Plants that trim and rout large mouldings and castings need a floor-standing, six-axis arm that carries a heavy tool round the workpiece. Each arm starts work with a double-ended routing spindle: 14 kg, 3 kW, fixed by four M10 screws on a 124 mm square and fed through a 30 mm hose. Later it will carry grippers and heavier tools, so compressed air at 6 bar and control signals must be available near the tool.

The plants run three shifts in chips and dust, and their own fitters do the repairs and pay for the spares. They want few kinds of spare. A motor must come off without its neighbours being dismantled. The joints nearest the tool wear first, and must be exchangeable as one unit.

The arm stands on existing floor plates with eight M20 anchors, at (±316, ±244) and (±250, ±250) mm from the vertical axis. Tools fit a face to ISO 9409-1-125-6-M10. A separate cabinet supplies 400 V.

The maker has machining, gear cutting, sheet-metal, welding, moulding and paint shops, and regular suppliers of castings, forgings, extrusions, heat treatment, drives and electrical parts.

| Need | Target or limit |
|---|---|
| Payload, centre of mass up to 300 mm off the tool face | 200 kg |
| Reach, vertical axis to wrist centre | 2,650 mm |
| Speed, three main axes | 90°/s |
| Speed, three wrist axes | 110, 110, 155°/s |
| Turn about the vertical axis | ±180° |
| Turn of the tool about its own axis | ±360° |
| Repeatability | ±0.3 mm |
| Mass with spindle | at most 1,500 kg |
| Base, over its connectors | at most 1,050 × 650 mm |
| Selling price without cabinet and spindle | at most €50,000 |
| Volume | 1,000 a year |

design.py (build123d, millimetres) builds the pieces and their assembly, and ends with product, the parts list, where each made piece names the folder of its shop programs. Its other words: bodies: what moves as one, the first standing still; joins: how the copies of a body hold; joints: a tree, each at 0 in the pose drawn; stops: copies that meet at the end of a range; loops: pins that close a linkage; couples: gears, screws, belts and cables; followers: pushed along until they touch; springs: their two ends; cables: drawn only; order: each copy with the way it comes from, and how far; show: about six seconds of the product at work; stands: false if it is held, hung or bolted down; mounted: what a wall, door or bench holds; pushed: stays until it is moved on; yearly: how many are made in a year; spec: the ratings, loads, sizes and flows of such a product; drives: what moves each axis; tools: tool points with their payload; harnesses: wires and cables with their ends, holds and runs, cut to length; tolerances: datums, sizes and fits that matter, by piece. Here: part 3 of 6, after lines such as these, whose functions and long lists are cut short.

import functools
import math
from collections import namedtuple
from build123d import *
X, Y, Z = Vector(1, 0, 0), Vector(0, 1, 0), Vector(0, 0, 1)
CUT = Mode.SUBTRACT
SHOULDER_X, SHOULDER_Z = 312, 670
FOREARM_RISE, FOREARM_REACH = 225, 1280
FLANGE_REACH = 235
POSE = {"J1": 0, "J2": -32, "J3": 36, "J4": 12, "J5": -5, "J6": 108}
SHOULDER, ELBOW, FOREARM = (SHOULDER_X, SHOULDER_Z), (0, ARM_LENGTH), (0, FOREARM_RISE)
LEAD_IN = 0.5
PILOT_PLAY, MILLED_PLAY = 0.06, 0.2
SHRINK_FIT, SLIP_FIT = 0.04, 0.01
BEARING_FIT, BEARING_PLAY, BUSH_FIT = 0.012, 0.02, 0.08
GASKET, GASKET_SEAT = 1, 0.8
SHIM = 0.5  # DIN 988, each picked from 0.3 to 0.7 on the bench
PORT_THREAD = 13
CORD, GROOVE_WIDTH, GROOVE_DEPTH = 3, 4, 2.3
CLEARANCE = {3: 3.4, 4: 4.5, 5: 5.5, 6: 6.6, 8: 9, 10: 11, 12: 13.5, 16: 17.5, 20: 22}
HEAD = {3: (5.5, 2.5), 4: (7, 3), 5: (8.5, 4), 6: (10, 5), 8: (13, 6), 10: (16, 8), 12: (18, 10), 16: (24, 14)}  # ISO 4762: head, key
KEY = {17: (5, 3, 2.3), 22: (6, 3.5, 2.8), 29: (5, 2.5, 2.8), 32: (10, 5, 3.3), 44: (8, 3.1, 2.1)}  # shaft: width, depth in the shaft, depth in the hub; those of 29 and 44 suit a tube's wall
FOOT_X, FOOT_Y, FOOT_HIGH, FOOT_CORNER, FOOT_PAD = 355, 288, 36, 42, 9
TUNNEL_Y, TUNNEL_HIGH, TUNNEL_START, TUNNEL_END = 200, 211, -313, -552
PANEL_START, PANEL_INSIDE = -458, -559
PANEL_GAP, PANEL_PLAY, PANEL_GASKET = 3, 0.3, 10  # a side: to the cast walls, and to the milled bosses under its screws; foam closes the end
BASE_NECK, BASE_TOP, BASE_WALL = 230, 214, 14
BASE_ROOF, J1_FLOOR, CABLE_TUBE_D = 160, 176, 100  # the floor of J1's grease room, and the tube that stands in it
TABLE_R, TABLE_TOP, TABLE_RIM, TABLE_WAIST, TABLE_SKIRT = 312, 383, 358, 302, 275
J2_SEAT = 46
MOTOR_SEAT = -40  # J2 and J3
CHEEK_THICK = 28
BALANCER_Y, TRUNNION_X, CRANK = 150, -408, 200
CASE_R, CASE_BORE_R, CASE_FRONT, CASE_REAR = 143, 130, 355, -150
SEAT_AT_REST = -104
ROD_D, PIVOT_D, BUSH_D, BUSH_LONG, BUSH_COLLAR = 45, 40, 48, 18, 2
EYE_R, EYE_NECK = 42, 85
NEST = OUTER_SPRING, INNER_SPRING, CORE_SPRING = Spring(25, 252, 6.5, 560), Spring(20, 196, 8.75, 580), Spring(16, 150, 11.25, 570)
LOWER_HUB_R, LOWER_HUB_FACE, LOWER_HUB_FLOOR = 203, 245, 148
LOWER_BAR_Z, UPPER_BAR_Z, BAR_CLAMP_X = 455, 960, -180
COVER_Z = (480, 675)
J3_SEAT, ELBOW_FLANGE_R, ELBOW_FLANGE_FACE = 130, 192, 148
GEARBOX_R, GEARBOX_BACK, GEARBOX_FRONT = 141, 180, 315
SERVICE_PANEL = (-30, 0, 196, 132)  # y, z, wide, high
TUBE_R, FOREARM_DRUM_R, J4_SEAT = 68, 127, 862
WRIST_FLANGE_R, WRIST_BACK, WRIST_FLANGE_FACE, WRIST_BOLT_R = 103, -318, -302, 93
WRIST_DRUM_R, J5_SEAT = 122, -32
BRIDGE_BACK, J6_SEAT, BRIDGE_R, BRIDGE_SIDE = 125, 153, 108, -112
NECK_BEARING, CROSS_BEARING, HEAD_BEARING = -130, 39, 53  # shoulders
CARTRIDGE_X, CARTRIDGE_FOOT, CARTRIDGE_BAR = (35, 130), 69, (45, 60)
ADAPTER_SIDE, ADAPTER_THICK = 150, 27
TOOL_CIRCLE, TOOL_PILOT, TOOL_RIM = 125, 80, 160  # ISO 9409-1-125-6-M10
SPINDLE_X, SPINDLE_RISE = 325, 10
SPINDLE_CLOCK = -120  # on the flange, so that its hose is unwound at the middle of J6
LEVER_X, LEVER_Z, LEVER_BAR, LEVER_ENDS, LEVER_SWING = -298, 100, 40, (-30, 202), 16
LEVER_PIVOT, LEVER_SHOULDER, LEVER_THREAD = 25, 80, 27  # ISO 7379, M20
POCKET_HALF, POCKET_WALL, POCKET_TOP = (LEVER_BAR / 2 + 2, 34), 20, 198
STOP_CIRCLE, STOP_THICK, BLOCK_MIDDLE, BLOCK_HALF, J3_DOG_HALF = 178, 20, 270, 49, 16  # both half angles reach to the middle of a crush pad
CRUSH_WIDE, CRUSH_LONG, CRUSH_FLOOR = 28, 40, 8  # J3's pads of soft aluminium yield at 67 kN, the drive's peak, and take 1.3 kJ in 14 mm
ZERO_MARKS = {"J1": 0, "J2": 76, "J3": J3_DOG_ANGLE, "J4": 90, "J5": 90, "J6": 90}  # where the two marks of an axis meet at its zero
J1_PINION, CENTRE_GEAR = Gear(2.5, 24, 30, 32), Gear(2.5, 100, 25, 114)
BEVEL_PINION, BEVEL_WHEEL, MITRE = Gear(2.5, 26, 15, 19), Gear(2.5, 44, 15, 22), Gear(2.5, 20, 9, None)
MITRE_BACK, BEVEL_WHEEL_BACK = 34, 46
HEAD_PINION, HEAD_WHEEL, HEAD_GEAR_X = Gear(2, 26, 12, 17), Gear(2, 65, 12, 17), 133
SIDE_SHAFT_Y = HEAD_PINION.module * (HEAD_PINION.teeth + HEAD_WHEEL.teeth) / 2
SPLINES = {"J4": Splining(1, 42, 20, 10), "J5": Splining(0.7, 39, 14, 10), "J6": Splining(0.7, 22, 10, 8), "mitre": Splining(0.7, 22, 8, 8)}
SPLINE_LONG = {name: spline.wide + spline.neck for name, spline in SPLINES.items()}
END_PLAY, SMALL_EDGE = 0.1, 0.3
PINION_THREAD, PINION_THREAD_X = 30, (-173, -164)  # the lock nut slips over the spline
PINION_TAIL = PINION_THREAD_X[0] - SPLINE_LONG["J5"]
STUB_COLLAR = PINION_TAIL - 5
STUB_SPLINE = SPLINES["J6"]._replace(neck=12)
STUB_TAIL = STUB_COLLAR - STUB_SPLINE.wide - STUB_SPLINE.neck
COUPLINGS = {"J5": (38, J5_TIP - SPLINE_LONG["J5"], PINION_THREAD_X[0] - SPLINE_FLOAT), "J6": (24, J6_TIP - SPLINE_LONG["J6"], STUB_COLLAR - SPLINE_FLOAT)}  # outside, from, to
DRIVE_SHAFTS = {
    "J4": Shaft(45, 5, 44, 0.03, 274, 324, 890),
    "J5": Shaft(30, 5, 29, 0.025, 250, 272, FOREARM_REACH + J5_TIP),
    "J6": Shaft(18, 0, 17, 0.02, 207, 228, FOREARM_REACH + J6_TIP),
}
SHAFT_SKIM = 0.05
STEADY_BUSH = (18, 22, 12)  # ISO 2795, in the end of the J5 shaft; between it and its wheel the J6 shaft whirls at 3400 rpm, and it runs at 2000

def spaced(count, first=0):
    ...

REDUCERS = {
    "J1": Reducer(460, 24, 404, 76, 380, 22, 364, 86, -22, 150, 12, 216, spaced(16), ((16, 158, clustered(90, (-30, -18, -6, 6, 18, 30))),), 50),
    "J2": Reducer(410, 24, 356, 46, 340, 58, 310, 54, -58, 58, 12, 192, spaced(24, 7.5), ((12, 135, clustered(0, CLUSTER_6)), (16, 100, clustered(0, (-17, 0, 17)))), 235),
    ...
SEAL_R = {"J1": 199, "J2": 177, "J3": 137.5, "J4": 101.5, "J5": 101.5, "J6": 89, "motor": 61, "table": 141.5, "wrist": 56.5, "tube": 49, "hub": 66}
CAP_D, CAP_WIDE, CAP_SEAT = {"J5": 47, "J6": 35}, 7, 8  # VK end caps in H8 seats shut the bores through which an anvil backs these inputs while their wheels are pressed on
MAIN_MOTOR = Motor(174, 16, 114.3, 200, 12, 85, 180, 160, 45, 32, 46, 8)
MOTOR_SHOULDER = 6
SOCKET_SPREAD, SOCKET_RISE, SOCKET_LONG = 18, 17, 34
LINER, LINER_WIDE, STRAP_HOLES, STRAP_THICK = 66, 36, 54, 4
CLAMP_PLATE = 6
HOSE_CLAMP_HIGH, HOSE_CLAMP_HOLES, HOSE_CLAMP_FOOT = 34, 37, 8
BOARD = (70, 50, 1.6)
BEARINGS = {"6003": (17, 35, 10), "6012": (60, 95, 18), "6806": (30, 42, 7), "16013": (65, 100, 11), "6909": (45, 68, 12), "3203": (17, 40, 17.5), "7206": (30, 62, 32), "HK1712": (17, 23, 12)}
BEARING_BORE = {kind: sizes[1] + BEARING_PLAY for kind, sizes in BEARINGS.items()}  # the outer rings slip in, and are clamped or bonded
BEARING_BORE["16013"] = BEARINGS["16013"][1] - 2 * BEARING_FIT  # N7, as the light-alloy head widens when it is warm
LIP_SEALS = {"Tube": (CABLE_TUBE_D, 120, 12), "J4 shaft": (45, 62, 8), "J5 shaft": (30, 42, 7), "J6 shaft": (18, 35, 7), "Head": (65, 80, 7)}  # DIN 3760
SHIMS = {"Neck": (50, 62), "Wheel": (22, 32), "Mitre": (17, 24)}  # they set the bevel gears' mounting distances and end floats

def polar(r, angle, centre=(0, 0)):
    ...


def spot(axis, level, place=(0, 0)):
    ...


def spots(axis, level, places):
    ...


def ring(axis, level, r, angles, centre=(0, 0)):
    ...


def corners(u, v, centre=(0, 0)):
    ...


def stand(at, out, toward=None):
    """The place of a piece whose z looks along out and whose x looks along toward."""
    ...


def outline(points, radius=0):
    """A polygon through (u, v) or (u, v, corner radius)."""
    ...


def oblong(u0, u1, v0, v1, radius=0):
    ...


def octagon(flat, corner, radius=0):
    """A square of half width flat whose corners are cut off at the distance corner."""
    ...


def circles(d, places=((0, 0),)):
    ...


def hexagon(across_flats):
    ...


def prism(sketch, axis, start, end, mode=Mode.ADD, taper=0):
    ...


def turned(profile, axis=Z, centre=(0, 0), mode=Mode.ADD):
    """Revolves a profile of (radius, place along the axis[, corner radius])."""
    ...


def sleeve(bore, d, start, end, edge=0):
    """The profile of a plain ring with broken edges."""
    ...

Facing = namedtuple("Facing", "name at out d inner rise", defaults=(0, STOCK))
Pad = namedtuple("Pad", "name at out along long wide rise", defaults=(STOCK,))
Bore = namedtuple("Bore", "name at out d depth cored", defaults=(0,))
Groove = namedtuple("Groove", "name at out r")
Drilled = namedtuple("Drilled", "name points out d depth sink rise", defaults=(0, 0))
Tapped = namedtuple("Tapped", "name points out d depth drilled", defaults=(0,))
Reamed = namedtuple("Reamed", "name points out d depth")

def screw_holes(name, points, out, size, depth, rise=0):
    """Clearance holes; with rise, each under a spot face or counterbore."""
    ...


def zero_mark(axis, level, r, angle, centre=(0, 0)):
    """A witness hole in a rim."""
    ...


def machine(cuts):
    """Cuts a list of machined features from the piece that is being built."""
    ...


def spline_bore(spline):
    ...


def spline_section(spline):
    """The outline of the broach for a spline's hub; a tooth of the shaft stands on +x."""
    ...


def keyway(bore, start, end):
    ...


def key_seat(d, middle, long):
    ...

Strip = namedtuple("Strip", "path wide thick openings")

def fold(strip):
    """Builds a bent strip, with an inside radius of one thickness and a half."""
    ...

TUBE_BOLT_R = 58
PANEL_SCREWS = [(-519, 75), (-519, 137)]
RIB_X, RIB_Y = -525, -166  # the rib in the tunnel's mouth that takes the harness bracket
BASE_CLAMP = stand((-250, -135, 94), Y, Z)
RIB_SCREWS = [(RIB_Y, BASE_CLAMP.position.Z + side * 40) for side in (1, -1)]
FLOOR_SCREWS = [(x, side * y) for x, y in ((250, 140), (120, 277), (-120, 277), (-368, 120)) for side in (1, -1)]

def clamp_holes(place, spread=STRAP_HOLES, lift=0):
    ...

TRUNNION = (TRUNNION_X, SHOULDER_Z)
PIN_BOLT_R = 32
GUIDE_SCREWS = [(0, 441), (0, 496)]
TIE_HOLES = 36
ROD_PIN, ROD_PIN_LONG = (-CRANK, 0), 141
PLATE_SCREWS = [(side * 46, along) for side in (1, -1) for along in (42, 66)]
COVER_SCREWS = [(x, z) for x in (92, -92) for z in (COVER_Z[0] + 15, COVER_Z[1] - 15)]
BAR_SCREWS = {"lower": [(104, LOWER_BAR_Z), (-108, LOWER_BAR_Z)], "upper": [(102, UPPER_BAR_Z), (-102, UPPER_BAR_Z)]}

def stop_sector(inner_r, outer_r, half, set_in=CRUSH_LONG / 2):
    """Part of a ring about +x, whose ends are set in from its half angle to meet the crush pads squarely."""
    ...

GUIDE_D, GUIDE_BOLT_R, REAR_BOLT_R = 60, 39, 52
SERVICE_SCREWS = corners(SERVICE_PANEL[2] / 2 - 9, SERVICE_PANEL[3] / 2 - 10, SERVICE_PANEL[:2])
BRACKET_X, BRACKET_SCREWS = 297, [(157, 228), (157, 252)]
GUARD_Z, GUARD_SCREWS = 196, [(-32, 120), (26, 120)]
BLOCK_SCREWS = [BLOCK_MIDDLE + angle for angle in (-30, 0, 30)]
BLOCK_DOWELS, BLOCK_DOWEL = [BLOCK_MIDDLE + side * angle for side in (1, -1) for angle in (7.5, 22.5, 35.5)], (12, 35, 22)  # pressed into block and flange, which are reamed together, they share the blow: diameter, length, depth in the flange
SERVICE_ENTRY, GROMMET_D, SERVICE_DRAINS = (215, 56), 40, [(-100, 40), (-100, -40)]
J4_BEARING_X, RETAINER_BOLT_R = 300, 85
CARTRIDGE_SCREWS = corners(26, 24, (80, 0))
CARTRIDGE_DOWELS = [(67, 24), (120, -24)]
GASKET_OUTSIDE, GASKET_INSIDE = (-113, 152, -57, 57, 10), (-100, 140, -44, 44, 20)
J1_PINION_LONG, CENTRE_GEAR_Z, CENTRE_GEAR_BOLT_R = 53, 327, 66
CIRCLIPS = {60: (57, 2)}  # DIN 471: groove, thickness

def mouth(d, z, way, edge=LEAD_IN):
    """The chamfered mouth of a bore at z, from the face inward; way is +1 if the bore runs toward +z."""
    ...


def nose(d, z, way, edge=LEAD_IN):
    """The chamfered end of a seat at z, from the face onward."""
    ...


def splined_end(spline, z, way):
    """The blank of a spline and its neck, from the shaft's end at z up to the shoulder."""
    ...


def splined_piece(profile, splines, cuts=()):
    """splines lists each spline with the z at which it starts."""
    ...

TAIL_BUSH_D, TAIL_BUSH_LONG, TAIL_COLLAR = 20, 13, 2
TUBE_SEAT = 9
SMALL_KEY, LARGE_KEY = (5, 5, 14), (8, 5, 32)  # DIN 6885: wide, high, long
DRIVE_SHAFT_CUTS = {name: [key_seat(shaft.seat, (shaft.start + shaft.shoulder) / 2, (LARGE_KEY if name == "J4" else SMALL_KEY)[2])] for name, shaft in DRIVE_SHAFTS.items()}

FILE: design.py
DRIVE_SHAFT_CUTS["J5"] += [Reamed("bush seat", [Z * DRIVE_SHAFTS["J5"].end], Z, STEADY_BUSH[1], STEADY_BUSH[2] + 1)]
DRIVE_SHAFT_SPLINES = {name: [(SPLINES[name], shaft.end - SPLINES[name].wide)] for name, shaft in DRIVE_SHAFTS.items()}


def drive_shaft_profile(axis_name):
    """The taper behind the spline leads it into its lip seals."""
    shaft = DRIVE_SHAFTS[axis_name]
    r, inner, seat = (shaft.d - SHAFT_SKIM) / 2, shaft.d / 2 - shaft.wall if shaft.wall else 0, shaft.seat + shaft.fit
    neck = shaft.end - SPLINE_LONG[axis_name]
    body = [*nose(seat, shaft.start, 1), (seat / 2, shaft.shoulder), (r, shaft.shoulder), (r, neck - 3), (r - 1, neck)]
    return [(inner, shaft.start), *body, *splined_end(SPLINES[axis_name], shaft.end, -1)[::-1], (inner, shaft.end)]


def make_drive_shaft(axis_name):
    """One of the three concentric shafts in the forearm; z counts from J3."""
    return splined_piece(drive_shaft_profile(axis_name), DRIVE_SHAFT_SPLINES[axis_name], DRIVE_SHAFT_CUTS[axis_name])


COUPLING_PROFILES = {name: sleeve(spline_bore(SPLINES[name]), *sizes, LEAD_IN) for name, sizes in COUPLINGS.items()}


def make_coupling(axis_name):
    """It is bonded on the forearm's shaft, and the wrist's shaft slides in it."""
    with BuildPart() as coupling:
        turned(COUPLING_PROFILES[axis_name])
        prism(outline(spline_section(SPLINES[axis_name])), Z, *COUPLINGS[axis_name][1:], CUT)
    return coupling.part


SMALL_SEAT, STUB_D, COLLAR_D = 17 + BEARING_FIT, 17 - SLIP_FIT, 22
CARTRIDGE_BEARINGS = (MITRE_BACK + SHIM, CARTRIDGE_X[1] - 14)
MITRE_TIP = MITRE_BACK - SPLINE_LONG["mitre"]  # from the apex to the end of a shaft whose shoulder the gear is drawn against
SHIMMED_TIP = MITRE_TIP + 0.2  # the same where it is drawn against a shim

CROSS_END, SIDE_END = SIDE_SHAFT_Y - SHIMMED_TIP, HEAD_GEAR_X + HEAD_PINION.wide


def mitre_end(d, z, way):
    """From the axis over a mitre gear's spline to the seat behind it."""
    return [(0, z), *splined_end(SPLINES["mitre"], z, way), *nose(d, z + way * SPLINE_LONG["mitre"], way, SMALL_EDGE)]


def collar(d, start, end):
    return [(d / 2, start), (COLLAR_D / 2, start), (COLLAR_D / 2, end), (d / 2, end)]


def end_screw(z, out):
    return Tapped("end screw", [Z * z], out, 6, 12)


STUB_SHAFT_PROFILE = [(0, STUB_TAIL), *splined_end(STUB_SPLINE, STUB_TAIL, 1), *collar(STUB_D, STUB_COLLAR, PINION_TAIL - TAIL_COLLAR - END_PLAY - SHIM)[1:], *mitre_end(STUB_D, -MITRE_TIP, -1)[::-1]]
STUB_SHAFT_SPLINES = [(STUB_SPLINE, STUB_TAIL), (SPLINES["mitre"], -MITRE_TIP - SPLINES["mitre"].wide)]
STUB_SHAFT_CUTS = [end_screw(-MITRE_TIP, Z)]
CROSS_SHAFT_PROFILE = mitre_end(SMALL_SEAT, SHIMMED_TIP, 1) + mitre_end(SMALL_SEAT, CROSS_END, -1)[::-1]
CROSS_SHAFT_SPLINES = [(SPLINES["mitre"], z) for z in (SHIMMED_TIP, CROSS_END - SPLINES["mitre"].wide)]
CROSS_SHAFT_CUTS = [end_screw(SHIMMED_TIP, -Z), end_screw(CROSS_END, Z)]
CROSS_SPACER_PROFILE = sleeve(17.1, SHIMS["Mitre"][1], MITRE_BACK, CROSS_BEARING - SHIM, SMALL_EDGE)
SIDE_SHAFT_PROFILE = [*mitre_end(SMALL_SEAT, SHIMMED_TIP, 1), *collar(SMALL_SEAT, CARTRIDGE_BEARINGS[0] + 10, CARTRIDGE_BEARINGS[1]), *nose(SMALL_SEAT, SIDE_END, -1)[::-1], (0, SIDE_END)]
SIDE_SHAFT_SPLINES = [(SPLINES["mitre"], SHIMMED_TIP)]
SIDE_SHAFT_CUTS = [key_seat(17, HEAD_GEAR_X + 3, SMALL_KEY[2]), end_screw(SHIMMED_TIP, -Z)]


def turned_piece(profile, cuts=()):
    with BuildPart() as part:
        turned(profile)
        machine(cuts)
    return part.part


def make_stub_shaft():
    """Takes the drive of J6 through the bevel pinion."""
    return splined_piece(STUB_SHAFT_PROFILE, STUB_SHAFT_SPLINES, STUB_SHAFT_CUTS)


def make_cross_shaft():
    return splined_piece(CROSS_SHAFT_PROFILE, CROSS_SHAFT_SPLINES, CROSS_SHAFT_CUTS)


def make_cross_spacer():
    return turned_piece(CROSS_SPACER_PROFILE)


def make_side_shaft():
    return splined_piece(SIDE_SHAFT_PROFILE, SIDE_SHAFT_SPLINES, SIDE_SHAFT_CUTS)


CARTRIDGE_TOP = CARTRIDGE_FOOT + CARTRIDGE_BAR[0]
BEARING_STOP = Vector(CARTRIDGE_BEARINGS[1] - 2.5 - END_PLAY, CARTRIDGE_TOP, 0)  # a screw whose end stands behind the front bearing's outer ring
CARTRIDGE_CUTS = [
    Bore("shaft way", Vector(CARTRIDGE_X[1], SIDE_SHAFT_Y, 0), X, 30, 6),
    Bore("bearing seats", Vector(CARTRIDGE_X[0], SIDE_SHAFT_Y, 0), -X, BEARING_BORE["6003"], CARTRIDGE_BEARINGS[1] + 10 - CARTRIDGE_X[0]),
    screw_holes("screws", spots(Y, CARTRIDGE_TOP, CARTRIDGE_SCREWS), Y, 6, CARTRIDGE_BAR[0] + 0.5),
    Tapped("bearing stop", [BEARING_STOP], Y, 5, 9),
    Reamed("dowels", spots(Y, CARTRIDGE_TOP, CARTRIDGE_DOWELS), Y, 6, CARTRIDGE_BAR[0] + 0.5),
]


def make_bearing_cartridge():
    with BuildPart() as block:
        prism(oblong(CARTRIDGE_FOOT, CARTRIDGE_TOP, -CARTRIDGE_BAR[1] / 2, CARTRIDGE_BAR[1] / 2), X, *CARTRIDGE_X)
        machine(CARTRIDGE_CUTS)
    return block.part


# ---------------------------------------------------------------- other turned and milled pieces

CABLE_TUBE_BORE, TUBE_SPIGOT, TUBE_GROOVE_D, TUBE_GROOVE_Z = 90, CABLE_TUBE_D - PILOT_PLAY, 95.2, -8
TUBE_FOOT, TUBE_TRACK, TUBE_TOP = BASE_ROOF - J1_FLOOR, TABLE_TOP - 20 - J1_FLOOR, TABLE_TOP + 9 - J1_FLOOR
CABLE_TUBE_GROOVE = [(d / 2, TUBE_GROOVE_Z + side * GROOVE_WIDTH / 2) for side in (-1, 1) for d in (TUBE_GROOVE_D, TUBE_SPIGOT)[::side]]
CABLE_TUBE_PROFILE = [  # it stands in the base, and the turntable's lip seal goes over its taper from above
    *nose(TUBE_SPIGOT, TUBE_FOOT, 1), *CABLE_TUBE_GROOVE, (TUBE_SPIGOT / 2, 0), (66, 0), *nose(132, 8, -1)[::-1], (51, 8), (51, TUBE_TRACK), (CABLE_TUBE_D / 2, TUBE_TRACK),
    (CABLE_TUBE_D / 2, TUBE_TOP - 7), (47.5, TUBE_TOP), *mouth(CABLE_TUBE_BORE, TUBE_TOP, -1), *mouth(CABLE_TUBE_BORE, TUBE_FOOT, 1)[::-1],
]
CABLE_TUBE_CUTS = [screw_holes("flange screws", ring(Z, 8, TUBE_BOLT_R, spaced(4, 45)), Z, 5, 9)]


def make_cable_tube():
    return turned_piece(CABLE_TUBE_PROFILE, CABLE_TUBE_CUTS)


PIN_FLANGE, PIN_FLANGE_D = 10, 84
PIN_CUTS = [screw_holes("flange screws", ring(Z, 4, PIN_BOLT_R, spaced(4, 45)), Z, 6, 5, PIN_FLANGE - 4)]


def pin_profile(long):
    d = PIVOT_D - PILOT_PLAY
    return [(0, -long), (d / 2 - 1, -long), (d / 2, 2 - long), (d / 2, 0), (PIN_FLANGE_D / 2, 0), (PIN_FLANGE_D / 2, PIN_FLANGE - 1), (PIN_FLANGE_D / 2 - 1, PIN_FLANGE), (0, PIN_FLANGE)]


TRUNNION_PIN_PROFILE, ROD_PIN_PROFILE = pin_profile(CHEEK_THICK + BUSH_LONG + 1), pin_profile(ROD_PIN_LONG)


def grease_way(deep):
    """From the plug in a pin's flange to the middle of its bush"""
    return [Tapped("grease port", [Z * PIN_FLANGE], Z, 10, PORT_THREAD, PIN_FLANGE + deep + 2), Drilled("grease outlet", [Vector(0, PIVOT_D / 2, -deep)], Y, 4, PIVOT_D / 2)]


TRUNNION_PIN_WAY, ROD_PIN_WAY = grease_way(CHEEK_THICK + BUSH_LONG / 2), grease_way(LOWER_HUB_FACE - BALANCER_Y - BUSH_LONG / 2)


@functools.cache
def make_trunnion_pin():
    return turned_piece(TRUNNION_PIN_PROFILE, PIN_CUTS + TRUNNION_PIN_WAY)


def make_rod_pin():
    return turned_piece(ROD_PIN_PROFILE, PIN_CUTS + ROD_PIN_WAY)


def bush_profile(bore, d, long, collar_d, thick):
    return [*nose(d, -long, 1), (d / 2, 0), (collar_d / 2, 0), (collar_d / 2, thick), *mouth(bore, thick, -1), *mouth(bore, -long, 1)[::-1]]


PIVOT_BUSH_PROFILE = bush_profile(PIVOT_D, BUSH_D + BUSH_FIT, BUSH_LONG - 0.5, 58, BUSH_COLLAR)  # the bore is reamed again after pressing
GUIDE_LONG, GUIDE_COLLAR, GUIDE_COLLAR_D, WIPER = 120, 22, 94, (55, 7)
GUIDE_GROOVE_D, GUIDE_PORT = ROD_D + 4, stand((GUIDE_COLLAR_D / 2, 0, 10), X)  # the nipple feeds a groove behind the wiper, and the rod carries the grease in
GUIDE_BUSH_PROFILE = [
    *nose(GUIDE_D - PILOT_PLAY, -GUIDE_LONG, 1), ((GUIDE_D - PILOT_PLAY) / 2, 0), (GUIDE_COLLAR_D / 2, 0), (GUIDE_COLLAR_D / 2, GUIDE_COLLAR),
    *mouth(WIPER[0], GUIDE_COLLAR, -1), (WIPER[0] / 2, GUIDE_COLLAR - WIPER[1]), (ROD_D / 2, GUIDE_COLLAR - WIPER[1]),
    *[(d / 2, GUIDE_PORT.position.Z + side * 2.5) for side in (1, -1) for d in (ROD_D, GUIDE_GROOVE_D)[::side]], *mouth(ROD_D, -GUIDE_LONG, 1)[::-1],
]
GUIDE_BUSH_CUTS = [screw_holes("collar screws", ring(Z, GUIDE_COLLAR - 7, GUIDE_BOLT_R, spaced(4, 45)), Z, 6, GUIDE_COLLAR - 6, 7)]
GUIDE_BUSH_WAY = [Tapped("grease port", [GUIDE_PORT.position], X, 10, 10, 13), Drilled("grease way", [GUIDE_PORT.position], X, 3, 24)]
TAIL_BUSH_PROFILE = bush_profile(STUB_D + PILOT_PLAY, TAIL_BUSH_D + SHRINK_FIT, TAIL_BUSH_LONG, SHIMS["Mitre"][1], TAIL_COLLAR)


@functools.cache
def make_pivot_bush():
    return turned_piece(PIVOT_BUSH_PROFILE)


def make_tail_bush():
    return turned_piece(TAIL_BUSH_PROFILE)


def make_guide_bush():
    return turned_piece(GUIDE_BUSH_PROFILE, GUIDE_BUSH_CUTS + GUIDE_BUSH_WAY)


SEAT_THICK, SEAT_STEP, SEAT_ROD, SEAT_NUT = 18, 5, 14, -12
SPRING_SEAT_PROFILE = [  # a step centres each spring
    (11, SEAT_NUT), (28, SEAT_NUT), (28, -SEAT_THICK), (115, -SEAT_THICK), (127, -7), (127, 0), (100, 0), (100, SEAT_STEP), (77, SEAT_STEP), (77, 2 * SEAT_STEP), (58, 2 * SEAT_STEP), (58, 18), (56, 20),
    *mouth(ROD_D, 20, -1), (ROD_D / 2, SEAT_ROD), (11, SEAT_ROD),
]
ROD_LONG = SHOULDER_X - CRANK - TRUNNION_X - EYE_NECK - SEAT_AT_REST - SEAT_ROD
BALANCER_ROD_CUTS = [Tapped("seat stud", [Z * 0], -Z, 20, 42), Tapped("eye stud", [Z * ROD_LONG], Z, 20, 42)]
ROD_FLATS = [Pad("spanner flat", Vector(side * 41 / 2, 0, ROD_LONG - 14), X * side, Y, 60, 24, 2) for side in (1, -1)]  # by them both studs, class 10.9, are drawn up to 100 kN with thread-locking compound


def make_spring_seat():
    return turned_piece(SPRING_SEAT_PROFILE)


def make_balancer_rod():
    return turned_piece(sleeve(0, ROD_D - PILOT_PLAY, 0, ROD_LONG), BALANCER_ROD_CUTS + ROD_FLATS)


EYE_AT = Vector(polar(CRANK, 180 - POSE["J2"], SHOULDER)) - Vector(TRUNNION)
SEAT_X = EYE_AT.length - EYE_NECK - ROD_LONG - SEAT_ROD
SPRING_FITTED = {spring: CASE_FRONT - 4 - SEAT_X - k * SEAT_STEP for k, spring in enumerate(NEST)}


def make_spring(spring):
    """A hot-coiled compression spring with ground ends, drawn as its envelope"""
    return turned_piece(sleeve(spring.outer - 2 * spring.wire, spring.outer, 0, SPRING_FITTED[spring]))


J4_FACE, J6_FACE = J4_SEAT + REDUCERS["J4"].face - FOREARM_REACH, J6_SEAT + REDUCERS["J6"].face
ADAPTER_RING, TOOL_FLANGE = WRIST_BACK - J4_FACE, FLANGE_REACH - J6_FACE
ADAPTER_BEARING, (_, J5_SEAL_D, J5_SEAL_WIDE) = 12, LIP_SEALS["J5 shaft"]  # the J5 shaft's front bearing floats 0.5 off its shoulder
WRIST_ADAPTER_PROFILE = [
    *nose(2 * WRIST_FLANGE_R, -4, 1), *nose(2 * WRIST_FLANGE_R, ADAPTER_RING, -1)[::-1], *mouth(100, ADAPTER_RING, -1), (50, ADAPTER_RING - 5), *mouth(62, ADAPTER_RING - 5, -1),
    (31, ADAPTER_RING - TUBE_SEAT), *mouth(BEARING_BORE["6806"], ADAPTER_RING - TUBE_SEAT, -1), (BEARING_BORE["6806"] / 2, ADAPTER_BEARING - 0.5), (18.5, ADAPTER_BEARING - 0.5),
    (18.5, J5_SEAL_WIDE), (J5_SEAL_D / 2, J5_SEAL_WIDE), *mouth(J5_SEAL_D, 0, 1)[::-1], (REDUCERS["J4"].carrier / 2, 0), *mouth(REDUCERS["J4"].carrier, -4, 1)[::-1],
]
WRIST_ADAPTER_CUTS = [
    Groove("wrist O-ring", Z * ADAPTER_RING, Z, SEAL_R["wrist"]),
    Groove("carrier O-ring", Z * 0, -Z, SEAL_R["wrist"]),
    screw_holes("carrier bolts", ring(Z, ADAPTER_RING - 12, *REDUCERS["J4"].taps[0][1:]), Z, 10, ADAPTER_RING - 11, 12),
    Tapped("wrist bolts", ring(Z, ADAPTER_RING, WRIST_BOLT_R, spaced(20, 9)), Z, 8, 18),
    zero_mark(Z, 1, WRIST_FLANGE_R, ZERO_MARKS["J4"]),
]


def make_wrist_adapter():
    return turned_piece(WRIST_ADAPTER_PROFILE, WRIST_ADAPTER_CUTS)


TOOL_FLANGE_PROFILE = [
    *nose(182, -4, 1), (91, TOOL_FLANGE - 9), (89, TOOL_FLANGE - 7), (TOOL_RIM / 2, TOOL_FLANGE - 7), *nose(TOOL_RIM, TOOL_FLANGE, -1)[::-1],
    *mouth(TOOL_PILOT, TOOL_FLANGE, -1), (TOOL_PILOT / 2, 0), (REDUCERS["J6"].carrier / 2, 0), *mouth(REDUCERS["J6"].carrier, -4, 1)[::-1],
]
TOOL_DOWEL = polar(TOOL_CIRCLE / 2, 90)
TOOL_FLANGE_CUTS = [
    screw_holes("carrier bolts", ring(Z, TOOL_FLANGE - 10, *REDUCERS["J6"].taps[0][1:]), Z, 8, TOOL_FLANGE - 9, 10),
    Tapped("tool screws", ring(Z, TOOL_FLANGE, TOOL_CIRCLE / 2, spaced(6)), Z, 10, 18, TOOL_FLANGE + 1),
    Reamed("tool dowel", [spot(Z, TOOL_FLANGE, TOOL_DOWEL)], Z, 10, 12),
    zero_mark(Z, 1, 91, ZERO_MARKS["J6"]),
]


def make_tool_flange():
    return turned_piece(TOOL_FLANGE_PROFILE, TOOL_FLANGE_CUTS)


ADAPTER_CORNER = 100
SPINDLE_SCREWS, ADAPTER_DOWEL = corners(62, 62), polar(TOOL_CIRCLE / 2, 90 - SPINDLE_CLOCK)
TOOL_BRACKET_SEAT, TOOL_BRACKET_SCREWS, TOOL_BRACKET = stand((0, ADAPTER_SIDE / 2, 11), Y), [(-47, 0), (14, 0)], 8
TOOL_CLAMP = Pos(-97, -26, TOOL_BRACKET) * Rot(0, 0, 8)  # it leads the hose away from the wrist
SPINDLE_ADAPTER_EDGE = [Tapped("bracket screws", [(TOOL_BRACKET_SEAT * Pos(*at)).position for at in TOOL_BRACKET_SCREWS], Y, 6, 16)]
SPINDLE_ADAPTER_CUTS = [
    Facing("flange face", Z * 0, -Z, 220, TOOL_PILOT - PILOT_PLAY, 3),
    Reamed("dowel", [spot(Z, 0, ADAPTER_DOWEL)], -Z, 10, 11),
    Pad("spindle face", Z * ADAPTER_THICK, Z, X, ADAPTER_SIDE + 12, ADAPTER_SIDE + 12, 2),
    screw_holes("flange screws", ring(Z, ADAPTER_THICK - 12, TOOL_CIRCLE / 2, spaced(6)), Z, 10, ADAPTER_THICK - 11, 12),
    Tapped("spindle screws", spots(Z, ADAPTER_THICK, SPINDLE_SCREWS), Z, 10, 22, ADAPTER_THICK + 1),
]


def make_spindle_adapter():
    with BuildPart() as plate:
        prism(octagon(ADAPTER_SIDE / 2, ADAPTER_CORNER), Z, -3, ADAPTER_THICK)
        machine(SPINDLE_ADAPTER_CUTS + SPINDLE_ADAPTER_EDGE)
    return plate.part


# ---------------------------------------------------------------- sheet metal

Housing = namedtuple("Housing", "window screws")
SMALL_SOCKET, LARGE_SOCKET = Housing((48, 35), (35, 16)), Housing((108, 35), (65, 16))  # EN 175301-801 bulkhead housings, sizes 6B and 24B
SOCKET_FLANGE = 4
PANEL_Z, PANEL_X = (FOOT_PAD + TUNNEL_HIGH + 2) / 2, PANEL_INSIDE - 1
AIR_INLET, EARTH_STUD_AT = (8, 62), (-126, 70)  # the panel is masked round its earth stud
RING_TERMINAL, TOOTHED_WASHER = 1, 0.7
PANEL_SOCKETS = [((y, -5), size) for y, size in ((-104, LARGE_SOCKET), (-48, LARGE_SOCKET), (64, LARGE_SOCKET), (8, SMALL_SOCKET))]  # main power, wrist power and brakes, signal, service: y, height over the panel's middle
BASE_SOCKETS = len(PANEL_SOCKETS)
PANEL_GASKET_OUTSIDE, PANEL_GASKET_INSIDE = (PANEL_GAP - TUNNEL_Y, TUNNEL_Y - PANEL_GAP, -100, 100, 4), (BASE_WALL - TUNNEL_Y, TUNNEL_Y - BASE_WALL, -87, 87, 6)
BATTERY_AT, BATTERY_CASE, BATTERY_HOLES = (136, -26), 78, 48
BOARD_AT, BOARD_HOLES, BOARD_POST = (130, 55), corners(30, 20), 12
CONNECTOR_PANEL = Strip(
    [(PANEL_START, TUNNEL_Y + 1), (PANEL_X, TUNNEL_Y + 1), (PANEL_X, -TUNNEL_Y - 1), (PANEL_START, -TUNNEL_Y - 1)], 200, 2,
    [
        *[(leg, x, z - PANEL_Z, CLEARANCE[8]) for leg in (0, 2) for x, z in PANEL_SCREWS],
        *[(1, *at, size.window[::-1]) for at, size in PANEL_SOCKETS],
        (1, *AIR_INLET, 16.5),
        (1, *EARTH_STUD_AT, 6),
        *[(1, *hole, CLEARANCE[4]) for at, size in PANEL_SOCKETS for hole in corners(*size.screws[::-1], at)],
        (1, *BATTERY_AT, (BATTERY_CASE + 1, BATTERY_CASE + 1)),
        *[(1, BATTERY_AT[0], BATTERY_AT[1] + side * BATTERY_HOLES, CLEARANCE[4]) for side in (1, -1)],
        *[(1, BOARD_AT[0] + y, BOARD_AT[1] + z, CLEARANCE[3]) for y, z in BOARD_HOLES],
    ],
)


def hat(half, high, brim, thick):
    """The middle line of a hat section, half wide and high inside."""
    side = [(brim, thick / 2), (half + thick / 2, thick / 2), (half + thick / 2, high + thick / 2)]
    return [(-u, v) for u, v in side] + side[::-1]


CABLE_STRAP = Strip(hat(LINER / 2, LINER, 66, STRAP_THICK), LINER_WIDE, STRAP_THICK, [(0, -STRAP_HOLES, 0, CLEARANCE[6]), (4, STRAP_HOLES, 0, CLEARANCE[6])])
TIE_BRIDGE = Strip([(-44, 0.75), (-24, 0.75), (-12, 9), (12, 9), (24, 0.75), (44, 0.75)], 14, 1.5, [(0, -TIE_HOLES, 0, CLEARANCE[6]), (4, TIE_HOLES, 0, CLEARANCE[6])])
CABLE_COVER = Strip([(-104, 1), (-76, 1), (-8, 62), (60, 62), (76, 1), (104, 1)], COVER_Z[1] - COVER_Z[0], 2, [(4 * (x > 0), x, z - sum(COVER_Z) / 2, CLEARANCE[6]) for x, z in COVER_SCREWS])
BAR_THICK, BAR_WIDE, BAR_END = 4, 32, BAR_CLAMP_X - 48
LOWER_BAR = Strip([(BAR_END, 3), (-80, 3), (-16, 73), (76, 73), (76, 3), (120, 3)], BAR_WIDE, CLAMP_PLATE, [(4 * (x > 0), x, 0, CLEARANCE[8]) for x, _ in BAR_SCREWS["lower"]])
LOWER_BAR_CUTS = [Tapped("hose clamp", clamp_holes(Pos(BAR_CLAMP_X, CLAMP_PLATE, 0), HOSE_CLAMP_HOLES), Y, 6, CLAMP_PLATE + 2)]
GUARD_X = -8
MOTOR_GUARD = Strip([(108, 1.5), (141.2, 1.5), (141.2, 80)], 116, 3, [(0, y, x - GUARD_X, CLEARANCE[6]) for x, y in GUARD_SCREWS])
WRIST_HOSE_CLAMP = stand((-270, 120, 0), Y, -Z)
WRIST_BRACKET = Strip(
    [(WRIST_FLANGE_FACE + 3, 83), (WRIST_FLANGE_FACE + 3, 117), (-250, 117)], 96, CLAMP_PLATE,
    [(0, 83, side * 48, (30, 44)) for side in (1, -1)],
)
WRIST_BRACKET_CUTS = [
    screw_holes("flange bolts", ring(X, WRIST_FLANGE_FACE, WRIST_BOLT_R, (9, -9)), -X, 8, CLAMP_PLATE + 1),
    Tapped("hose clamp", clamp_holes(WRIST_HOSE_CLAMP, HOSE_CLAMP_HOLES), Y, 6, CLAMP_PLATE + 2),
]

HARNESS_Y, HARNESS_Z = BASE_CLAMP.position.Y - CLAMP_PLATE / 2, BASE_CLAMP.position.Z
HARNESS_BRACKET = Strip(  # it goes into the tunnel with the harness clamped on it, and is screwed on at the mouth
    [(RIB_X - CLAMP_PLATE / 2, RIB_Y - 13), (RIB_X - CLAMP_PLATE / 2, HARNESS_Y), (BASE_CLAMP.position.X + 22, HARNESS_Y)], 132, CLAMP_PLATE,
    [(0, y, z - HARNESS_Z, CLEARANCE[8]) for y, z in RIB_SCREWS],
)
HARNESS_BRACKET_CUTS = [Tapped("strap screws", clamp_holes(Pos(0, 0, -HARNESS_Z) * BASE_CLAMP), Y, 6, CLAMP_PLATE + 2)]


def folded_piece(strip, cuts=()):
    with BuildPart() as part:
        fold(strip)
        machine(cuts)
    return part.part


def make_connector_panel():
    return folded_piece(CONNECTOR_PANEL)


@functools.cache
def make_cable_strap():
    return folded_piece(CABLE_STRAP)


def make_tie_bridge():
    return folded_piece(TIE_BRIDGE)


def make_cable_cover():
    return folded_piece(CABLE_COVER)


def make_lower_hose_bar():
    return folded_piece(LOWER_BAR, LOWER_BAR_CUTS)


def make_motor_guard():
    return folded_piece(MOTOR_GUARD)


def make_wrist_bracket():
    return folded_piece(WRIST_BRACKET, WRIST_BRACKET_CUTS)


def make_harness_bracket():
    return folded_piece(HARNESS_BRACKET, HARNESS_BRACKET_CUTS)


def flat_piece(shape, thick, openings, cuts=()):
    with BuildPart() as part:
        with BuildSketch():
            add(shape)
            for opening in openings:
                add(opening, mode=CUT)
        extrude(amount=thick)
        machine(cuts)
    return part.part


UPPER_BAR_CUTS = [Tapped("hose clamp", clamp_holes(Pos(BAR_CLAMP_X, 0, CLAMP_PLATE), HOSE_CLAMP_HOLES), Z, 6, CLAMP_PLATE + 2)]
CLAMP_PLATE_CUTS = [Tapped("strap screws", clamp_holes(Pos(0, 0, CLAMP_PLATE)), Z, 6, CLAMP_PLATE + 2)]
ELBOW_CLAMP_AT = (214, 278)
ELBOW_BRACKET_CUTS = [Tapped("strap screws", clamp_holes(Pos(*ELBOW_CLAMP_AT) * Rot(0, 0, 90)), -Z, 6, CLAMP_PLATE + 2)]
SERVICE_SOCKETS, AIR_FITTING_AT, SERVICE_THICK = [(-72, 26), (10, 26), (10, -30)], (-92, -28), 4
SERVICE_PANEL_CUTS = [Tapped("socket screws", spots(Z, SERVICE_THICK, [hole for at in SERVICE_SOCKETS for hole in corners(*SMALL_SOCKET.screws, at)]), Z, 4, SERVICE_THICK + 2)]


def make_upper_hose_bar():
    return flat_piece(oblong(BAR_END, 118, -BAR_WIDE / 2, BAR_WIDE / 2, 4), CLAMP_PLATE, [circles(CLEARANCE[8], [(x, 0) for x, _ in BAR_SCREWS["upper"]])], UPPER_BAR_CUTS)


@functools.cache
def make_clamp_plate():
    return flat_piece(oblong(-68, 68, -22, 80, 6), CLAMP_PLATE, [circles(CLEARANCE[8], PLATE_SCREWS)], CLAMP_PLATE_CUTS)


def make_elbow_bracket():
    return flat_piece(oblong(112, 238, 208, 348, 6), CLAMP_PLATE, [circles(2 * GEARBOX_R + 4, [FOREARM]), circles(CLEARANCE[8], BRACKET_SCREWS)], ELBOW_BRACKET_CUTS)


def make_cable_guide():
    return flat_piece(outline([(-16, 421, 4), (126, 421, 20), (126, 540, 20), (-16, 540, 10)]), BAR_THICK, [circles(CLEARANCE[8], GUIDE_SCREWS)])


def make_balancer_cover():
    return flat_piece(circles(130), BAR_THICK, [circles(CLEARANCE[6], [polar(REAR_BOLT_R, angle) for angle in spaced(4, 45)]), circles(5)])  # with its vent


def make_bearing_retainer():
    return flat_piece(circles(188), 3, [circles(86), circles(CLEARANCE[5], [polar(RETAINER_BOLT_R, angle) for angle in spaced(4)])])


def make_service_panel():
    y, z, wide, high = SERVICE_PANEL
    windows = [outline(corners(SMALL_SOCKET.window[0] / 2, SMALL_SOCKET.window[1] / 2, at), 3) for at in SERVICE_SOCKETS]
    return flat_piece(outline(corners(wide / 2, high / 2, (y, z)), 5), SERVICE_THICK, [*windows, circles(CLEARANCE[6], SERVICE_SCREWS), circles(16.5, [AIR_FITTING_AT])], SERVICE_PANEL_CUTS)


FLOOR_THICK = 2


def make_floor_plate():
    """Closes the cable room of the base"""
    half = [(318, 147), (196, 147), (196, 284), (-196, 284), (-196, 183), (-380, 183)]
    return flat_piece(outline(half + [(x, -y) for x, y in half[::-1]], 6), FLOOR_THICK, [circles(CLEARANCE[6], FLOOR_SCREWS), outline(corners(*POCKET_HALF, (LEVER_X, 0)), 3)])


STOP_LEVER_CUTS = [Reamed("pivot", [X * (LEVER_BAR / 2)], X, LEVER_PIVOT, LEVER_BAR + 1)]
CRUSH_SEATS = [Rot(0, 0, BLOCK_MIDDLE + side * BLOCK_HALF) * stand((STOP_CIRCLE + 1, -side * CRUSH_LONG / 2, STOP_THICK / 2), Y * side) for side in (1, -1)]
STOP_BLOCK_CUTS = [
    screw_holes("block screws", ring(Z, STOP_THICK - 9, STOP_CIRCLE, BLOCK_SCREWS), Z, 8, STOP_THICK - 8, 9),
    Reamed("dowels", ring(Z, STOP_THICK, STOP_CIRCLE, BLOCK_DOWELS), Z, BLOCK_DOWEL[0], STOP_THICK + 1),
]
STOP_BLOCK_ENDS = [Tapped("pad screw", [place.position], Plane(place).z_dir, 6, 10, 12) for place in CRUSH_SEATS]
CRUSH_PAD_CUTS = [screw_holes("pad screw", [Z * CRUSH_FLOOR], Z, 6, CRUSH_FLOOR + 1, CRUSH_LONG - CRUSH_FLOOR)]
TOOL_BRACKET_CUTS = [Tapped("hose clamp", clamp_holes(TOOL_CLAMP, HOSE_CLAMP_HOLES), Z, 6, TOOL_BRACKET + 2)]


def make_stop_lever():
    """The J1 stop, about its pivot"""
    with BuildPart() as lever:
        prism(outline(corners(LEVER_BAR / 2, LEVER_BAR / 2)), Z, *LEVER_ENDS)
        machine(STOP_LEVER_CUTS)
    return lever.part


def make_stop_block():
    """It carries the pads that the dog of the lower arm meets at both ends of J3's travel"""
    sector = Rot(0, 0, BLOCK_MIDDLE) * stop_sector(2 * STOP_CIRCLE - ELBOW_FLANGE_R, ELBOW_FLANGE_R, BLOCK_HALF)
    return flat_piece(sector, STOP_THICK, [], STOP_BLOCK_CUTS + STOP_BLOCK_ENDS)


@functools.cache
def make_crush_pad():
    """It is replaced after an overrun"""
    return flat_piece(outline(corners(CRUSH_WIDE / 2, STOP_THICK / 2)), CRUSH_LONG, [], CRUSH_PAD_CUTS)


def make_tool_bracket():
    """Holds the clamp that keeps the hose's pull and twist off the spindle's plug"""
    seat, end = [tuple((TOOL_CLAMP * Pos(*at)).position)[:2] for at in corners(HOSE_CLAMP_HOLES + 9, 15)], TOOL_BRACKET_SCREWS[1][0] + 11
    shape = outline([(end, -13), (end, 10), (-ADAPTER_SIDE / 2, 10), *seat[1:], (seat[3][0], -13, 0)], 2)
    return flat_piece(shape, TOOL_BRACKET, [circles(CLEARANCE[6], TOOL_BRACKET_SCREWS)], TOOL_BRACKET_CUTS)


def make_panel_gasket():
    return flat_piece(oblong(*PANEL_GASKET_OUTSIDE), PANEL_GASKET, [oblong(*PANEL_GASKET_INSIDE)])


def make_cover_gasket():
    return flat_piece(oblong(*GASKET_OUTSIDE), GASKET, [oblong(*GASKET_INSIDE)])


def make_battery_board():
    return flat_piece(outline(corners(BOARD[0] / 2, BOARD[1] / 2)), BOARD[2], [circles(3.2, BOARD_HOLES)])


# ---------------------------------------------------------------- bought units and standard parts

SEAL_LIP = 5
J4_SOCKET, J4_NOSE = 30, 60
INPUT_REACH = {"J2": MOTOR_SEAT + MOTOR_SHOULDER - J2_SEAT, "J3": MOTOR_SEAT + MOTOR_SHOULDER - J3_SEAT}

def carrier_edge(unit, play):
    """The line, from back to front, along which a reducer's case and carrier run on their main bearings."""
    rear, front = min(unit.carrier, unit.pilot - 14) / 2 + play, unit.carrier / 2 + play
    waist, a, b = rear - 0.05 * unit.carrier, unit.back + 12 + play, unit.high - 20 - play
    return [(rear, a), (waist, a), (waist, b), (front, b)]


def make_reducer_case(axis_name):
    unit = REDUCERS[axis_name]
    edge = carrier_edge(unit, 0.05)
    seal = [(edge[-1][0], unit.high - 8), (unit.carrier / 2 + SEAL_LIP, unit.high - 8), (unit.carrier / 2 + SEAL_LIP, unit.high)]
    outside = [*nose(unit.body, unit.high, -1), (unit.body / 2, unit.thick), *nose(unit.flange, unit.thick, -1), (unit.flange / 2, 0), ((unit.pilot - PILOT_PLAY) / 2, 0), *nose(unit.pilot - PILOT_PLAY, -unit.deep, 1)[::-1]]
    with BuildPart() as case:
        turned([(edge[0][0], -unit.deep), *edge, *seal, *outside])
        prism(circles(CLEARANCE[unit.bolt], [polar(unit.circle, angle) for angle in unit.angles]), Z, 0, unit.thick, CUT)
        if axis_name not in INPUT_REACH:  # the zero mark, scribed opposite the link's when the robot is first mastered
            d, top = (unit.flange, unit.thick) if axis_name == "J1" else (unit.body, unit.high)
            prism(Rot(0, 0, ZERO_MARKS[axis_name]) * oblong(d / 2 - 0.6, d, -0.5, 0.5), Z, top - 12, top, CUT)
        if axis_name == "J6":  # seam
            turned(sleeve(unit.body - 1, unit.body + 1, 32, 33), mode=CUT)
    return case.part


def make_reducer_carrier(axis_name):
    unit = REDUCERS[axis_name]
    edge = carrier_edge(unit, -PILOT_PLAY / 2)
    with BuildPart() as carrier:
        turned([(0, unit.back), (edge[0][0], unit.back), *edge, *nose(unit.carrier - PILOT_PLAY, unit.face, -1)[::-1], (0, unit.face)])
        prism(circles(unit.bore + 0.1), Z, unit.back, unit.back + 36 if axis_name in INPUT_REACH else unit.face, CUT)
        prism(circles(unit.bore + 12.1), Z, unit.back + 9.9, unit.back + 24.1, CUT)
        if axis_name in INPUT_REACH:  # the grease passes the discs and the three crankshafts
            prism(circles(16, [polar(46, angle) for angle in spaced(3)]), Z, unit.back, unit.face, CUT)
        if axis_name in CAP_D:
            machine([Bore("cap seat", Z * unit.face, Z, CAP_D[axis_name], CAP_SEAT)])
        for size, r, angles in unit.taps:
            prism(circles(size, [polar(r, angle) for angle in angles]), Z, unit.face, unit.face - 2.2 * size, CUT)
    return carrier.part


def make_end_cap(axis_name):
    """A rubber-covered steel cup, open toward -z."""
    r = (CAP_D[axis_name] + SHRINK_FIT) / 2
    return turned_piece([(r - 2, 0), *nose(2 * r, 0, 1), (r, CAP_WIDE), (0, CAP_WIDE), (0, CAP_WIDE - 2), (r - 2, CAP_WIDE - 2)])


def make_reducer_seal(axis_name):
    unit = REDUCERS[axis_name]
    r, top = unit.carrier / 2, unit.high
    return turned_piece([(r + SEAL_LIP, top - 8), (r + SEAL_LIP, top), (r + 1, top), (r - 0.2, top - 5), (r + 1, top - 6), (r + 2.5, top - 2), (r + 3.5, top - 2), (r + 3.5, top - 8)])


def shaft_key(d, start, end):
    """The key that a bought shaft comes with."""
    wide, _, hub = KEY[d]
    prism(oblong(0, d / 2 + hub - 0.3, -wide / 2, wide / 2), Z, start, end)


J5_SHOULDER, WHEEL_KEY = J5_SEAT + BEVEL_WHEEL_BACK + SHIM, (6, 6, 14)
WHEEL_KEY_SEAT = key_seat(BEVEL_WHEEL.bore, J5_SHOULDER - 9, WHEEL_KEY[2])  # its key goes in after the shim


def make_reducer_input(axis_name):
    """The sun gear of a reducer with its bearing, teeth undrawn."""
    unit = REDUCERS[axis_name]
    with BuildPart() as sun:
        prism(circles(unit.bore), Z, unit.back, unit.back + 35)
        prism(circles(unit.bore + 12), Z, unit.back + 10, unit.back + 24)
        if axis_name == "J1":
            top = CENTRE_GEAR_Z - BASE_TOP
            prism(circles(unit.bore), Z, unit.back, top)
            prism(circles(CENTRE_GEAR.bore - PILOT_PLAY), Z, top, top + 8)
            prism(circles(104), Z, unit.back, top + 8, CUT)
            prism(circles(6, [polar(CENTRE_GEAR_BOLT_R, angle) for angle in spaced(6)]), Z, top, top - 14, CUT)
        elif axis_name == "J4":
            prism(circles(unit.bore), Z, unit.back, J4_NOSE)
            bore, pilot = spline_bore(SPLINES["J4"]), DRIVE_SHAFTS["J4"].d
            socket = [*mouth(pilot, unit.back, 1, 1), (pilot / 2, 0), *mouth(bore, 0, 1, 1), (bore / 2, J4_SOCKET), (18, J4_SOCKET)]
            turned([(0, unit.back), *socket, (18, J4_NOSE - J5_SEAL_WIDE), (J5_SEAL_D / 2, J4_NOSE - J5_SEAL_WIDE), (J5_SEAL_D / 2, J4_NOSE), (0, J4_NOSE)], mode=CUT)
            prism(outline(spline_section(SPLINES["J4"])), Z, 0, J4_SOCKET, CUT)
        elif axis_name in INPUT_REACH:
            end = INPUT_REACH[axis_name]
            prism(circles(52), Z, end, unit.back)
            prism(circles(MAIN_MOTOR.shaft), Z, end, end + 42, CUT)
            keyway(MAIN_MOTOR.shaft, end, end + 42)
        else:
            d, shoulder, long = (BEVEL_WHEEL.bore, J5_SHOULDER, 17.5) if axis_name == "J5" else (HEAD_WHEEL.bore, HEAD_GEAR_X + HEAD_WHEEL.wide - J6_SEAT, HEAD_WHEEL.wide)
            prism(circles(unit.bore), Z, shoulder, unit.back)
            prism(circles(d + SHRINK_FIT), Z, shoulder - long, shoulder)
            if axis_name == "J5":
                machine([WHEEL_KEY_SEAT])
            else:
                shaft_key(d, shoulder - long + 1, shoulder - 1)
    return sun.part


def motor_sockets(motor):
    """Mouth, way out and diameter of the power and the encoder socket."""
    if motor == MAIN_MOTOR:
        return [(Vector(motor.square / 2 + 20, side * SOCKET_SPREAD, motor.long - 25), X, d) for side, d in ((-1, 26), (1, 16))]
    return [(Vector(motor.square / 2 + SOCKET_RISE, side * SOCKET_SPREAD, motor.long - SOCKET_LONG), -Z, d) for side, d in ((-1, 26), (1, 16))]


@functools.cache
def make_motor_stator(motor):
    half = motor.square / 2
    with BuildPart() as stator:
        prism(octagon(half, motor.circle / 2 + motor.bolt + 2), Z, 0, motor.flange)
        prism(octagon(half, motor.corner), Z, motor.flange, motor.long)
        prism(circles(motor.pilot - PILOT_PLAY), Z, -4, 0)
        prism(circles(CLEARANCE[motor.bolt], [polar(motor.circle / 2, angle) for angle in spaced(4, 45)]), Z, 0, motor.flange, CUT)
        for at, out, d in motor_sockets(motor):
            extrude(Plane(at, z_dir=out) * circles(d), -22)
            if out != X:
                prism(oblong(half - 1, at.X + d / 2 + 1, at.Y - d / 2 - 1, at.Y + d / 2 + 1, 3), Z, at.Z + 12, motor.long)
        journal, gap, brake = motor.shaft / 2 + 4.05, 0.56 * half + 0.5, 0.76 * half
        rooms = [(journal, 24.9), (gap, 24.9), (gap, motor.long - 59.9), (journal, motor.long - 59.9), (journal, motor.long - 48), (brake, motor.long - 48), (brake, motor.long - 8), (journal, motor.long - 8)]
        turned([(0, -4), (journal, -4), *rooms, (journal, motor.long), (0, motor.long)], mode=CUT)
    return stator.part


@functools.cache
def make_motor_rotor(motor):
    r, magnets = motor.shaft / 2, 0.28 * motor.square
    with BuildPart() as rotor:
        shaft = [(0, -motor.shaft_end), *nose(motor.shaft, -motor.shaft_end, 1), (r, -MOTOR_SHOULDER), (r + 4, -MOTOR_SHOULDER)]
        turned([*shaft, (r + 4, 25), (magnets, 25), (magnets, motor.long - 60), (r + 4, motor.long - 60), (r + 4, motor.long + 14), (0, motor.long + 14)])
        shaft_key(motor.shaft, 2 - motor.shaft_end, -MOTOR_SHOULDER - 2)
        prism(circles(motor.screw), Z, -motor.shaft_end, 24 - motor.shaft_end, CUT)
    return rotor.part


@functools.cache
def make_motor_brake(motor):
    return turned_piece(sleeve(motor.shaft + 9, 0.76 * motor.square, motor.long - 48, motor.long - 8))


@functools.cache
def make_motor_encoder(motor):
    r, base = motor.shaft / 2 + 4.5, motor.long
    return turned_piece([(r, base), (40, base), (40, base + 28), (0, base + 28), (0, base + 16), (r, base + 16)])


@functools.cache
def make_motor_cap(motor):
    with BuildPart() as cap:
        half, top = motor.cap / 2, motor.long + motor.cap_long
        prism(octagon(half, half + 2), Z, motor.long, top)
        chamfer(cap.edges().group_by(Axis.Z)[-1], 5)
        prism(octagon(half - 4, half - 2), Z, motor.long, top - 5, CUT)
    return cap.part


SPINDLE_FOOT, SPINDLE_HALF, SPINDLE_NOSE = 28, 126, 65
SPINDLE_BACK = FLANGE_REACH + ADAPTER_THICK - SPINDLE_X
SPINDLE_SOCKET, PLUG_HIGH = Vector(18, -48, 15), 36
PLUG_TAIL = SPINDLE_SOCKET + Vector(0, -19, 15)


def make_spindle_housing():
    """A double-ended routing spindle; z is its axis."""
    with BuildPart() as housing:
        prism(oblong(SPINDLE_BACK, SPINDLE_NOSE, -48, 48, 5), Z, 14 - SPINDLE_HALF, SPINDLE_HALF - 14)
        for side in (1, -1):
            prism(oblong(SPINDLE_BACK, SPINDLE_NOSE - 1, -47, 47, 5), Z, side * (SPINDLE_HALF - 14), side * SPINDLE_HALF)
        prism(outline(corners(ADAPTER_SIDE / 2, ADAPTER_SIDE / 2, (0, -SPINDLE_RISE)), 12), X, SPINDLE_BACK, SPINDLE_BACK + SPINDLE_FOOT)
        prism(circles(CLEARANCE[10], [(y, z - SPINDLE_RISE) for y, z in SPINDLE_SCREWS]), X, SPINDLE_BACK, SPINDLE_BACK + SPINDLE_FOOT, CUT)
        for z0, z1, half in ((50, 106, 42), (-104, -58, 32)):  # rating plates
            prism(oblong(-half, half, z0, z1, 2), X, SPINDLE_NOSE, SPINDLE_NOSE + 0.6)
        prism(circles(7, [(y, 36) for y in (-14, 0, 14)]), X, SPINDLE_NOSE, SPINDLE_NOSE + 3)  # lamps
        extrude(Plane(SPINDLE_SOCKET, z_dir=Y) * circles(22), 12, mode=CUT)
        turned([(0, -SPINDLE_HALF), (36, -SPINDLE_HALF), (36, -152), (24, -164), (0, -164)])
        prism(circles(8, [polar(37, angle) for angle in spaced(8, 22.5)]), Z, -130, -164, CUT)
        turned([(0, -170), (14.05, -170), (14.05, -70.1), (26, -70.1), (26, 70.1), (14.05, 70.1), (14.05, 170), (0, 170)], mode=CUT)
    return housing.part


def make_spindle_plug():
    """The flat angled plug that comes with the spindle"""
    x, y, z = SPINDLE_SOCKET
    with BuildPart() as plug:
        prism(outline([(y, PLUG_TAIL.Z), (y, z - 15), (y - PLUG_HIGH, z - 15, 12), (y - PLUG_HIGH, PLUG_TAIL.Z)]), X, x - 15, x + 15)
        extrude(Plane(SPINDLE_SOCKET, z_dir=Y) * circles(22), 12)
    return plug.part


def make_spindle_nose():
    with BuildPart() as cap:
        turned([(14.05, SPINDLE_HALF), (38, SPINDLE_HALF), (38, 152), (35, 156), (24, 156), (24, 164), (14.05, 164)])
        prism(circles(8, [polar(39, angle) for angle in spaced(8, 22.5)]), Z, 130, 164, CUT)
    return cap.part


def make_spindle_shaft():
    with BuildPart() as shaft:
        half = [(25, 70), (14, 70), (14, 178), (17.5, 180), (17.5, 202), (14, 206), (5, 206), (5, 175), (0, 175)]
        turned([(r, -z) for r, z in half[::-1]] + half)
        for side in (1, -1):  # spanner slots of the ER20 collet nuts
            prism(circles(5, [polar(18, angle) for angle in spaced(6, 30)]), Z, side * 190, side * 207, CUT)
    return shaft.part


def make_bearing_inner(kind):
    bore, d, wide = BEARINGS[kind]
    r, ball = bore / 2 + 0.15 * (d - bore), bore / 2 + 0.36 * (d - bore)
    return turned_piece([(bore / 2, 0), (r, 0), (r, 0.25 * wide), (ball, 0.25 * wide), (ball, 0.75 * wide), (r, 0.75 * wide), (r, wide), (bore / 2, wide)])


def make_bearing_outer(kind):
    bore, d, wide = BEARINGS[kind]
    r, ball = bore / 2 + 0.15 * (d - bore) + 0.1, bore / 2 + 0.36 * (d - bore) + 0.02
    side = [(ball, 0.25 * wide - 0.03), (r, 0.25 * wide - 0.03), (r, 0.5), (ball, 0.5), (ball, 0), *nose(d, 0, 1)]
    return turned_piece(side + [(u, wide - v) for u, v in side[::-1]])


def make_needle_bearing():
    bore, d, wide = BEARINGS["HK1712"]
    return turned_piece(sleeve(bore + 0.08, d, 0, wide, 0.3))


def make_steady_bush():
    bore, d, long = STEADY_BUSH
    return turned_piece(sleeve(bore, d + SHRINK_FIT, 0, long, SMALL_EDGE))


@functools.cache
def make_shim(name):
    bore, d = SHIMS[name]
    return turned_piece(sleeve(bore + 0.1, d - 0.1, 0, SHIM))


LOCK_NUT, LOCK_NUT_D, LOCK_NUT_FACE = 9, 45, 38


def make_lock_nut():
    with BuildPart() as nut:
        turned([(PINION_THREAD / 2, 0), (LOCK_NUT_FACE / 2, 0), (LOCK_NUT_D / 2, 2), (LOCK_NUT_D / 2, LOCK_NUT), (PINION_THREAD / 2, LOCK_NUT)])
        with PolarLocations(LOCK_NUT_D / 2, 4):
            Box(4, 5, 2 * LOCK_NUT, mode=CUT)
    return nut.part


def make_grommet():
    r = GROMMET_D / 2
    return turned_piece([(r - 4, 3, 2), (r + 4, 3, 2), (r + 4, 0), (r, 0), (r, -12), (r + 1.5, -12), (r - 1, -15), (r - 4, -15, 2)])


def make_lip_seal(name):
    """It is open toward +z."""
    bore, d, wide = LIP_SEALS[name]
    r, deep = bore / 2, (d + SHRINK_FIT - bore) / 2
    return turned_piece([*[(r + u * deep, v * wide) for u, v in ((0.2, 0), (1, 0), (1, 1), (0.7, 1), (0.7, 0.25), (0.4, 0.25), (0.2, 0.85))], (r - 0.2, 0.67 * wide)])


@functools.cache
def make_tube_collar():
    """Keeps the harness off the steel of the cable tube."""
    r = (CABLE_TUBE_BORE + BUSH_FIT) / 2
    return turned_piece([(r - 6, -14, 4), (r, -14), (r, 0), (r + 4, 0), (r + 4, 3, 1), (r - 6, 3, 7)])


def make_circlip(d):
    groove, thick = CIRCLIPS[d]
    with BuildPart() as clip:
        turned(sleeve(groove, groove + 9, 0, thick))
        prism(oblong(0, d, -3, 3), Z, 0, thick, CUT)
    return clip.part


@functools.cache
def make_key(wide, high, long):
    with BuildPart() as key:
        with BuildSketch():
            SlotOverall(long, wide)
        extrude(amount=high)
    return key.part


@functools.cache
def make_o_ring(r):
    with BuildPart() as seal:
        Torus(r, CORD / 2)
    return seal.part


@functools.cache
def make_screw(d, long):
    head, key = HEAD[d]
    with BuildPart() as screw:
        turned([(0, -long), (d / 2 - 0.5, -long), (d / 2, 0.5 - long), (d / 2, 0), (head / 2, 0), (head / 2, 0.9 * d), (head / 2 - 0.09 * d, d), (0, d)])
        prism(hexagon(key), Z, d, 0.45 * d, CUT)
    return screw.part


@functools.cache
def make_dowel(d, long):
    return turned_piece(sleeve(0, d, 0, long, d / 10))


def make_stud(long):
    return turned_piece(sleeve(0, 20, -long, 0, 0.6))


@functools.cache
def make_nut(d, across_flats, thick):
    with BuildPart() as nut:
        prism(hexagon(across_flats), Z, 0, thick)
        turned([(d / 2, 0), (across_flats / 2, 0), (0.6 * across_flats, d / 10), (0.6 * across_flats, thick - d / 10), (across_flats / 2, thick), (d / 2, thick)], mode=Mode.INTERSECT)
    return nut.part


def make_wiper():
    """Its lip looks toward +z, out of the guide bush."""
    r, outside, wide = ROD_D / 2, (WIPER[0] + SHRINK_FIT) / 2, WIPER[1]
    return turned_piece([(r + 1.5, 0), (outside, 0), (outside, wide), (r + 2.5, wide), (r + 0.5, wide + 3), (r - 0.2, wide + 3), (r + 1.5, wide - 2)])


@functools.cache
def make_toothed_washer():
    with BuildPart() as washer:
        turned(sleeve(6.4, 11, 0, TOOTHED_WASHER))
        with PolarLocations(5.5, 8):
            Box(2.4, 1.6, 4 * TOOTHED_WASHER, mode=CUT)
    return washer.part
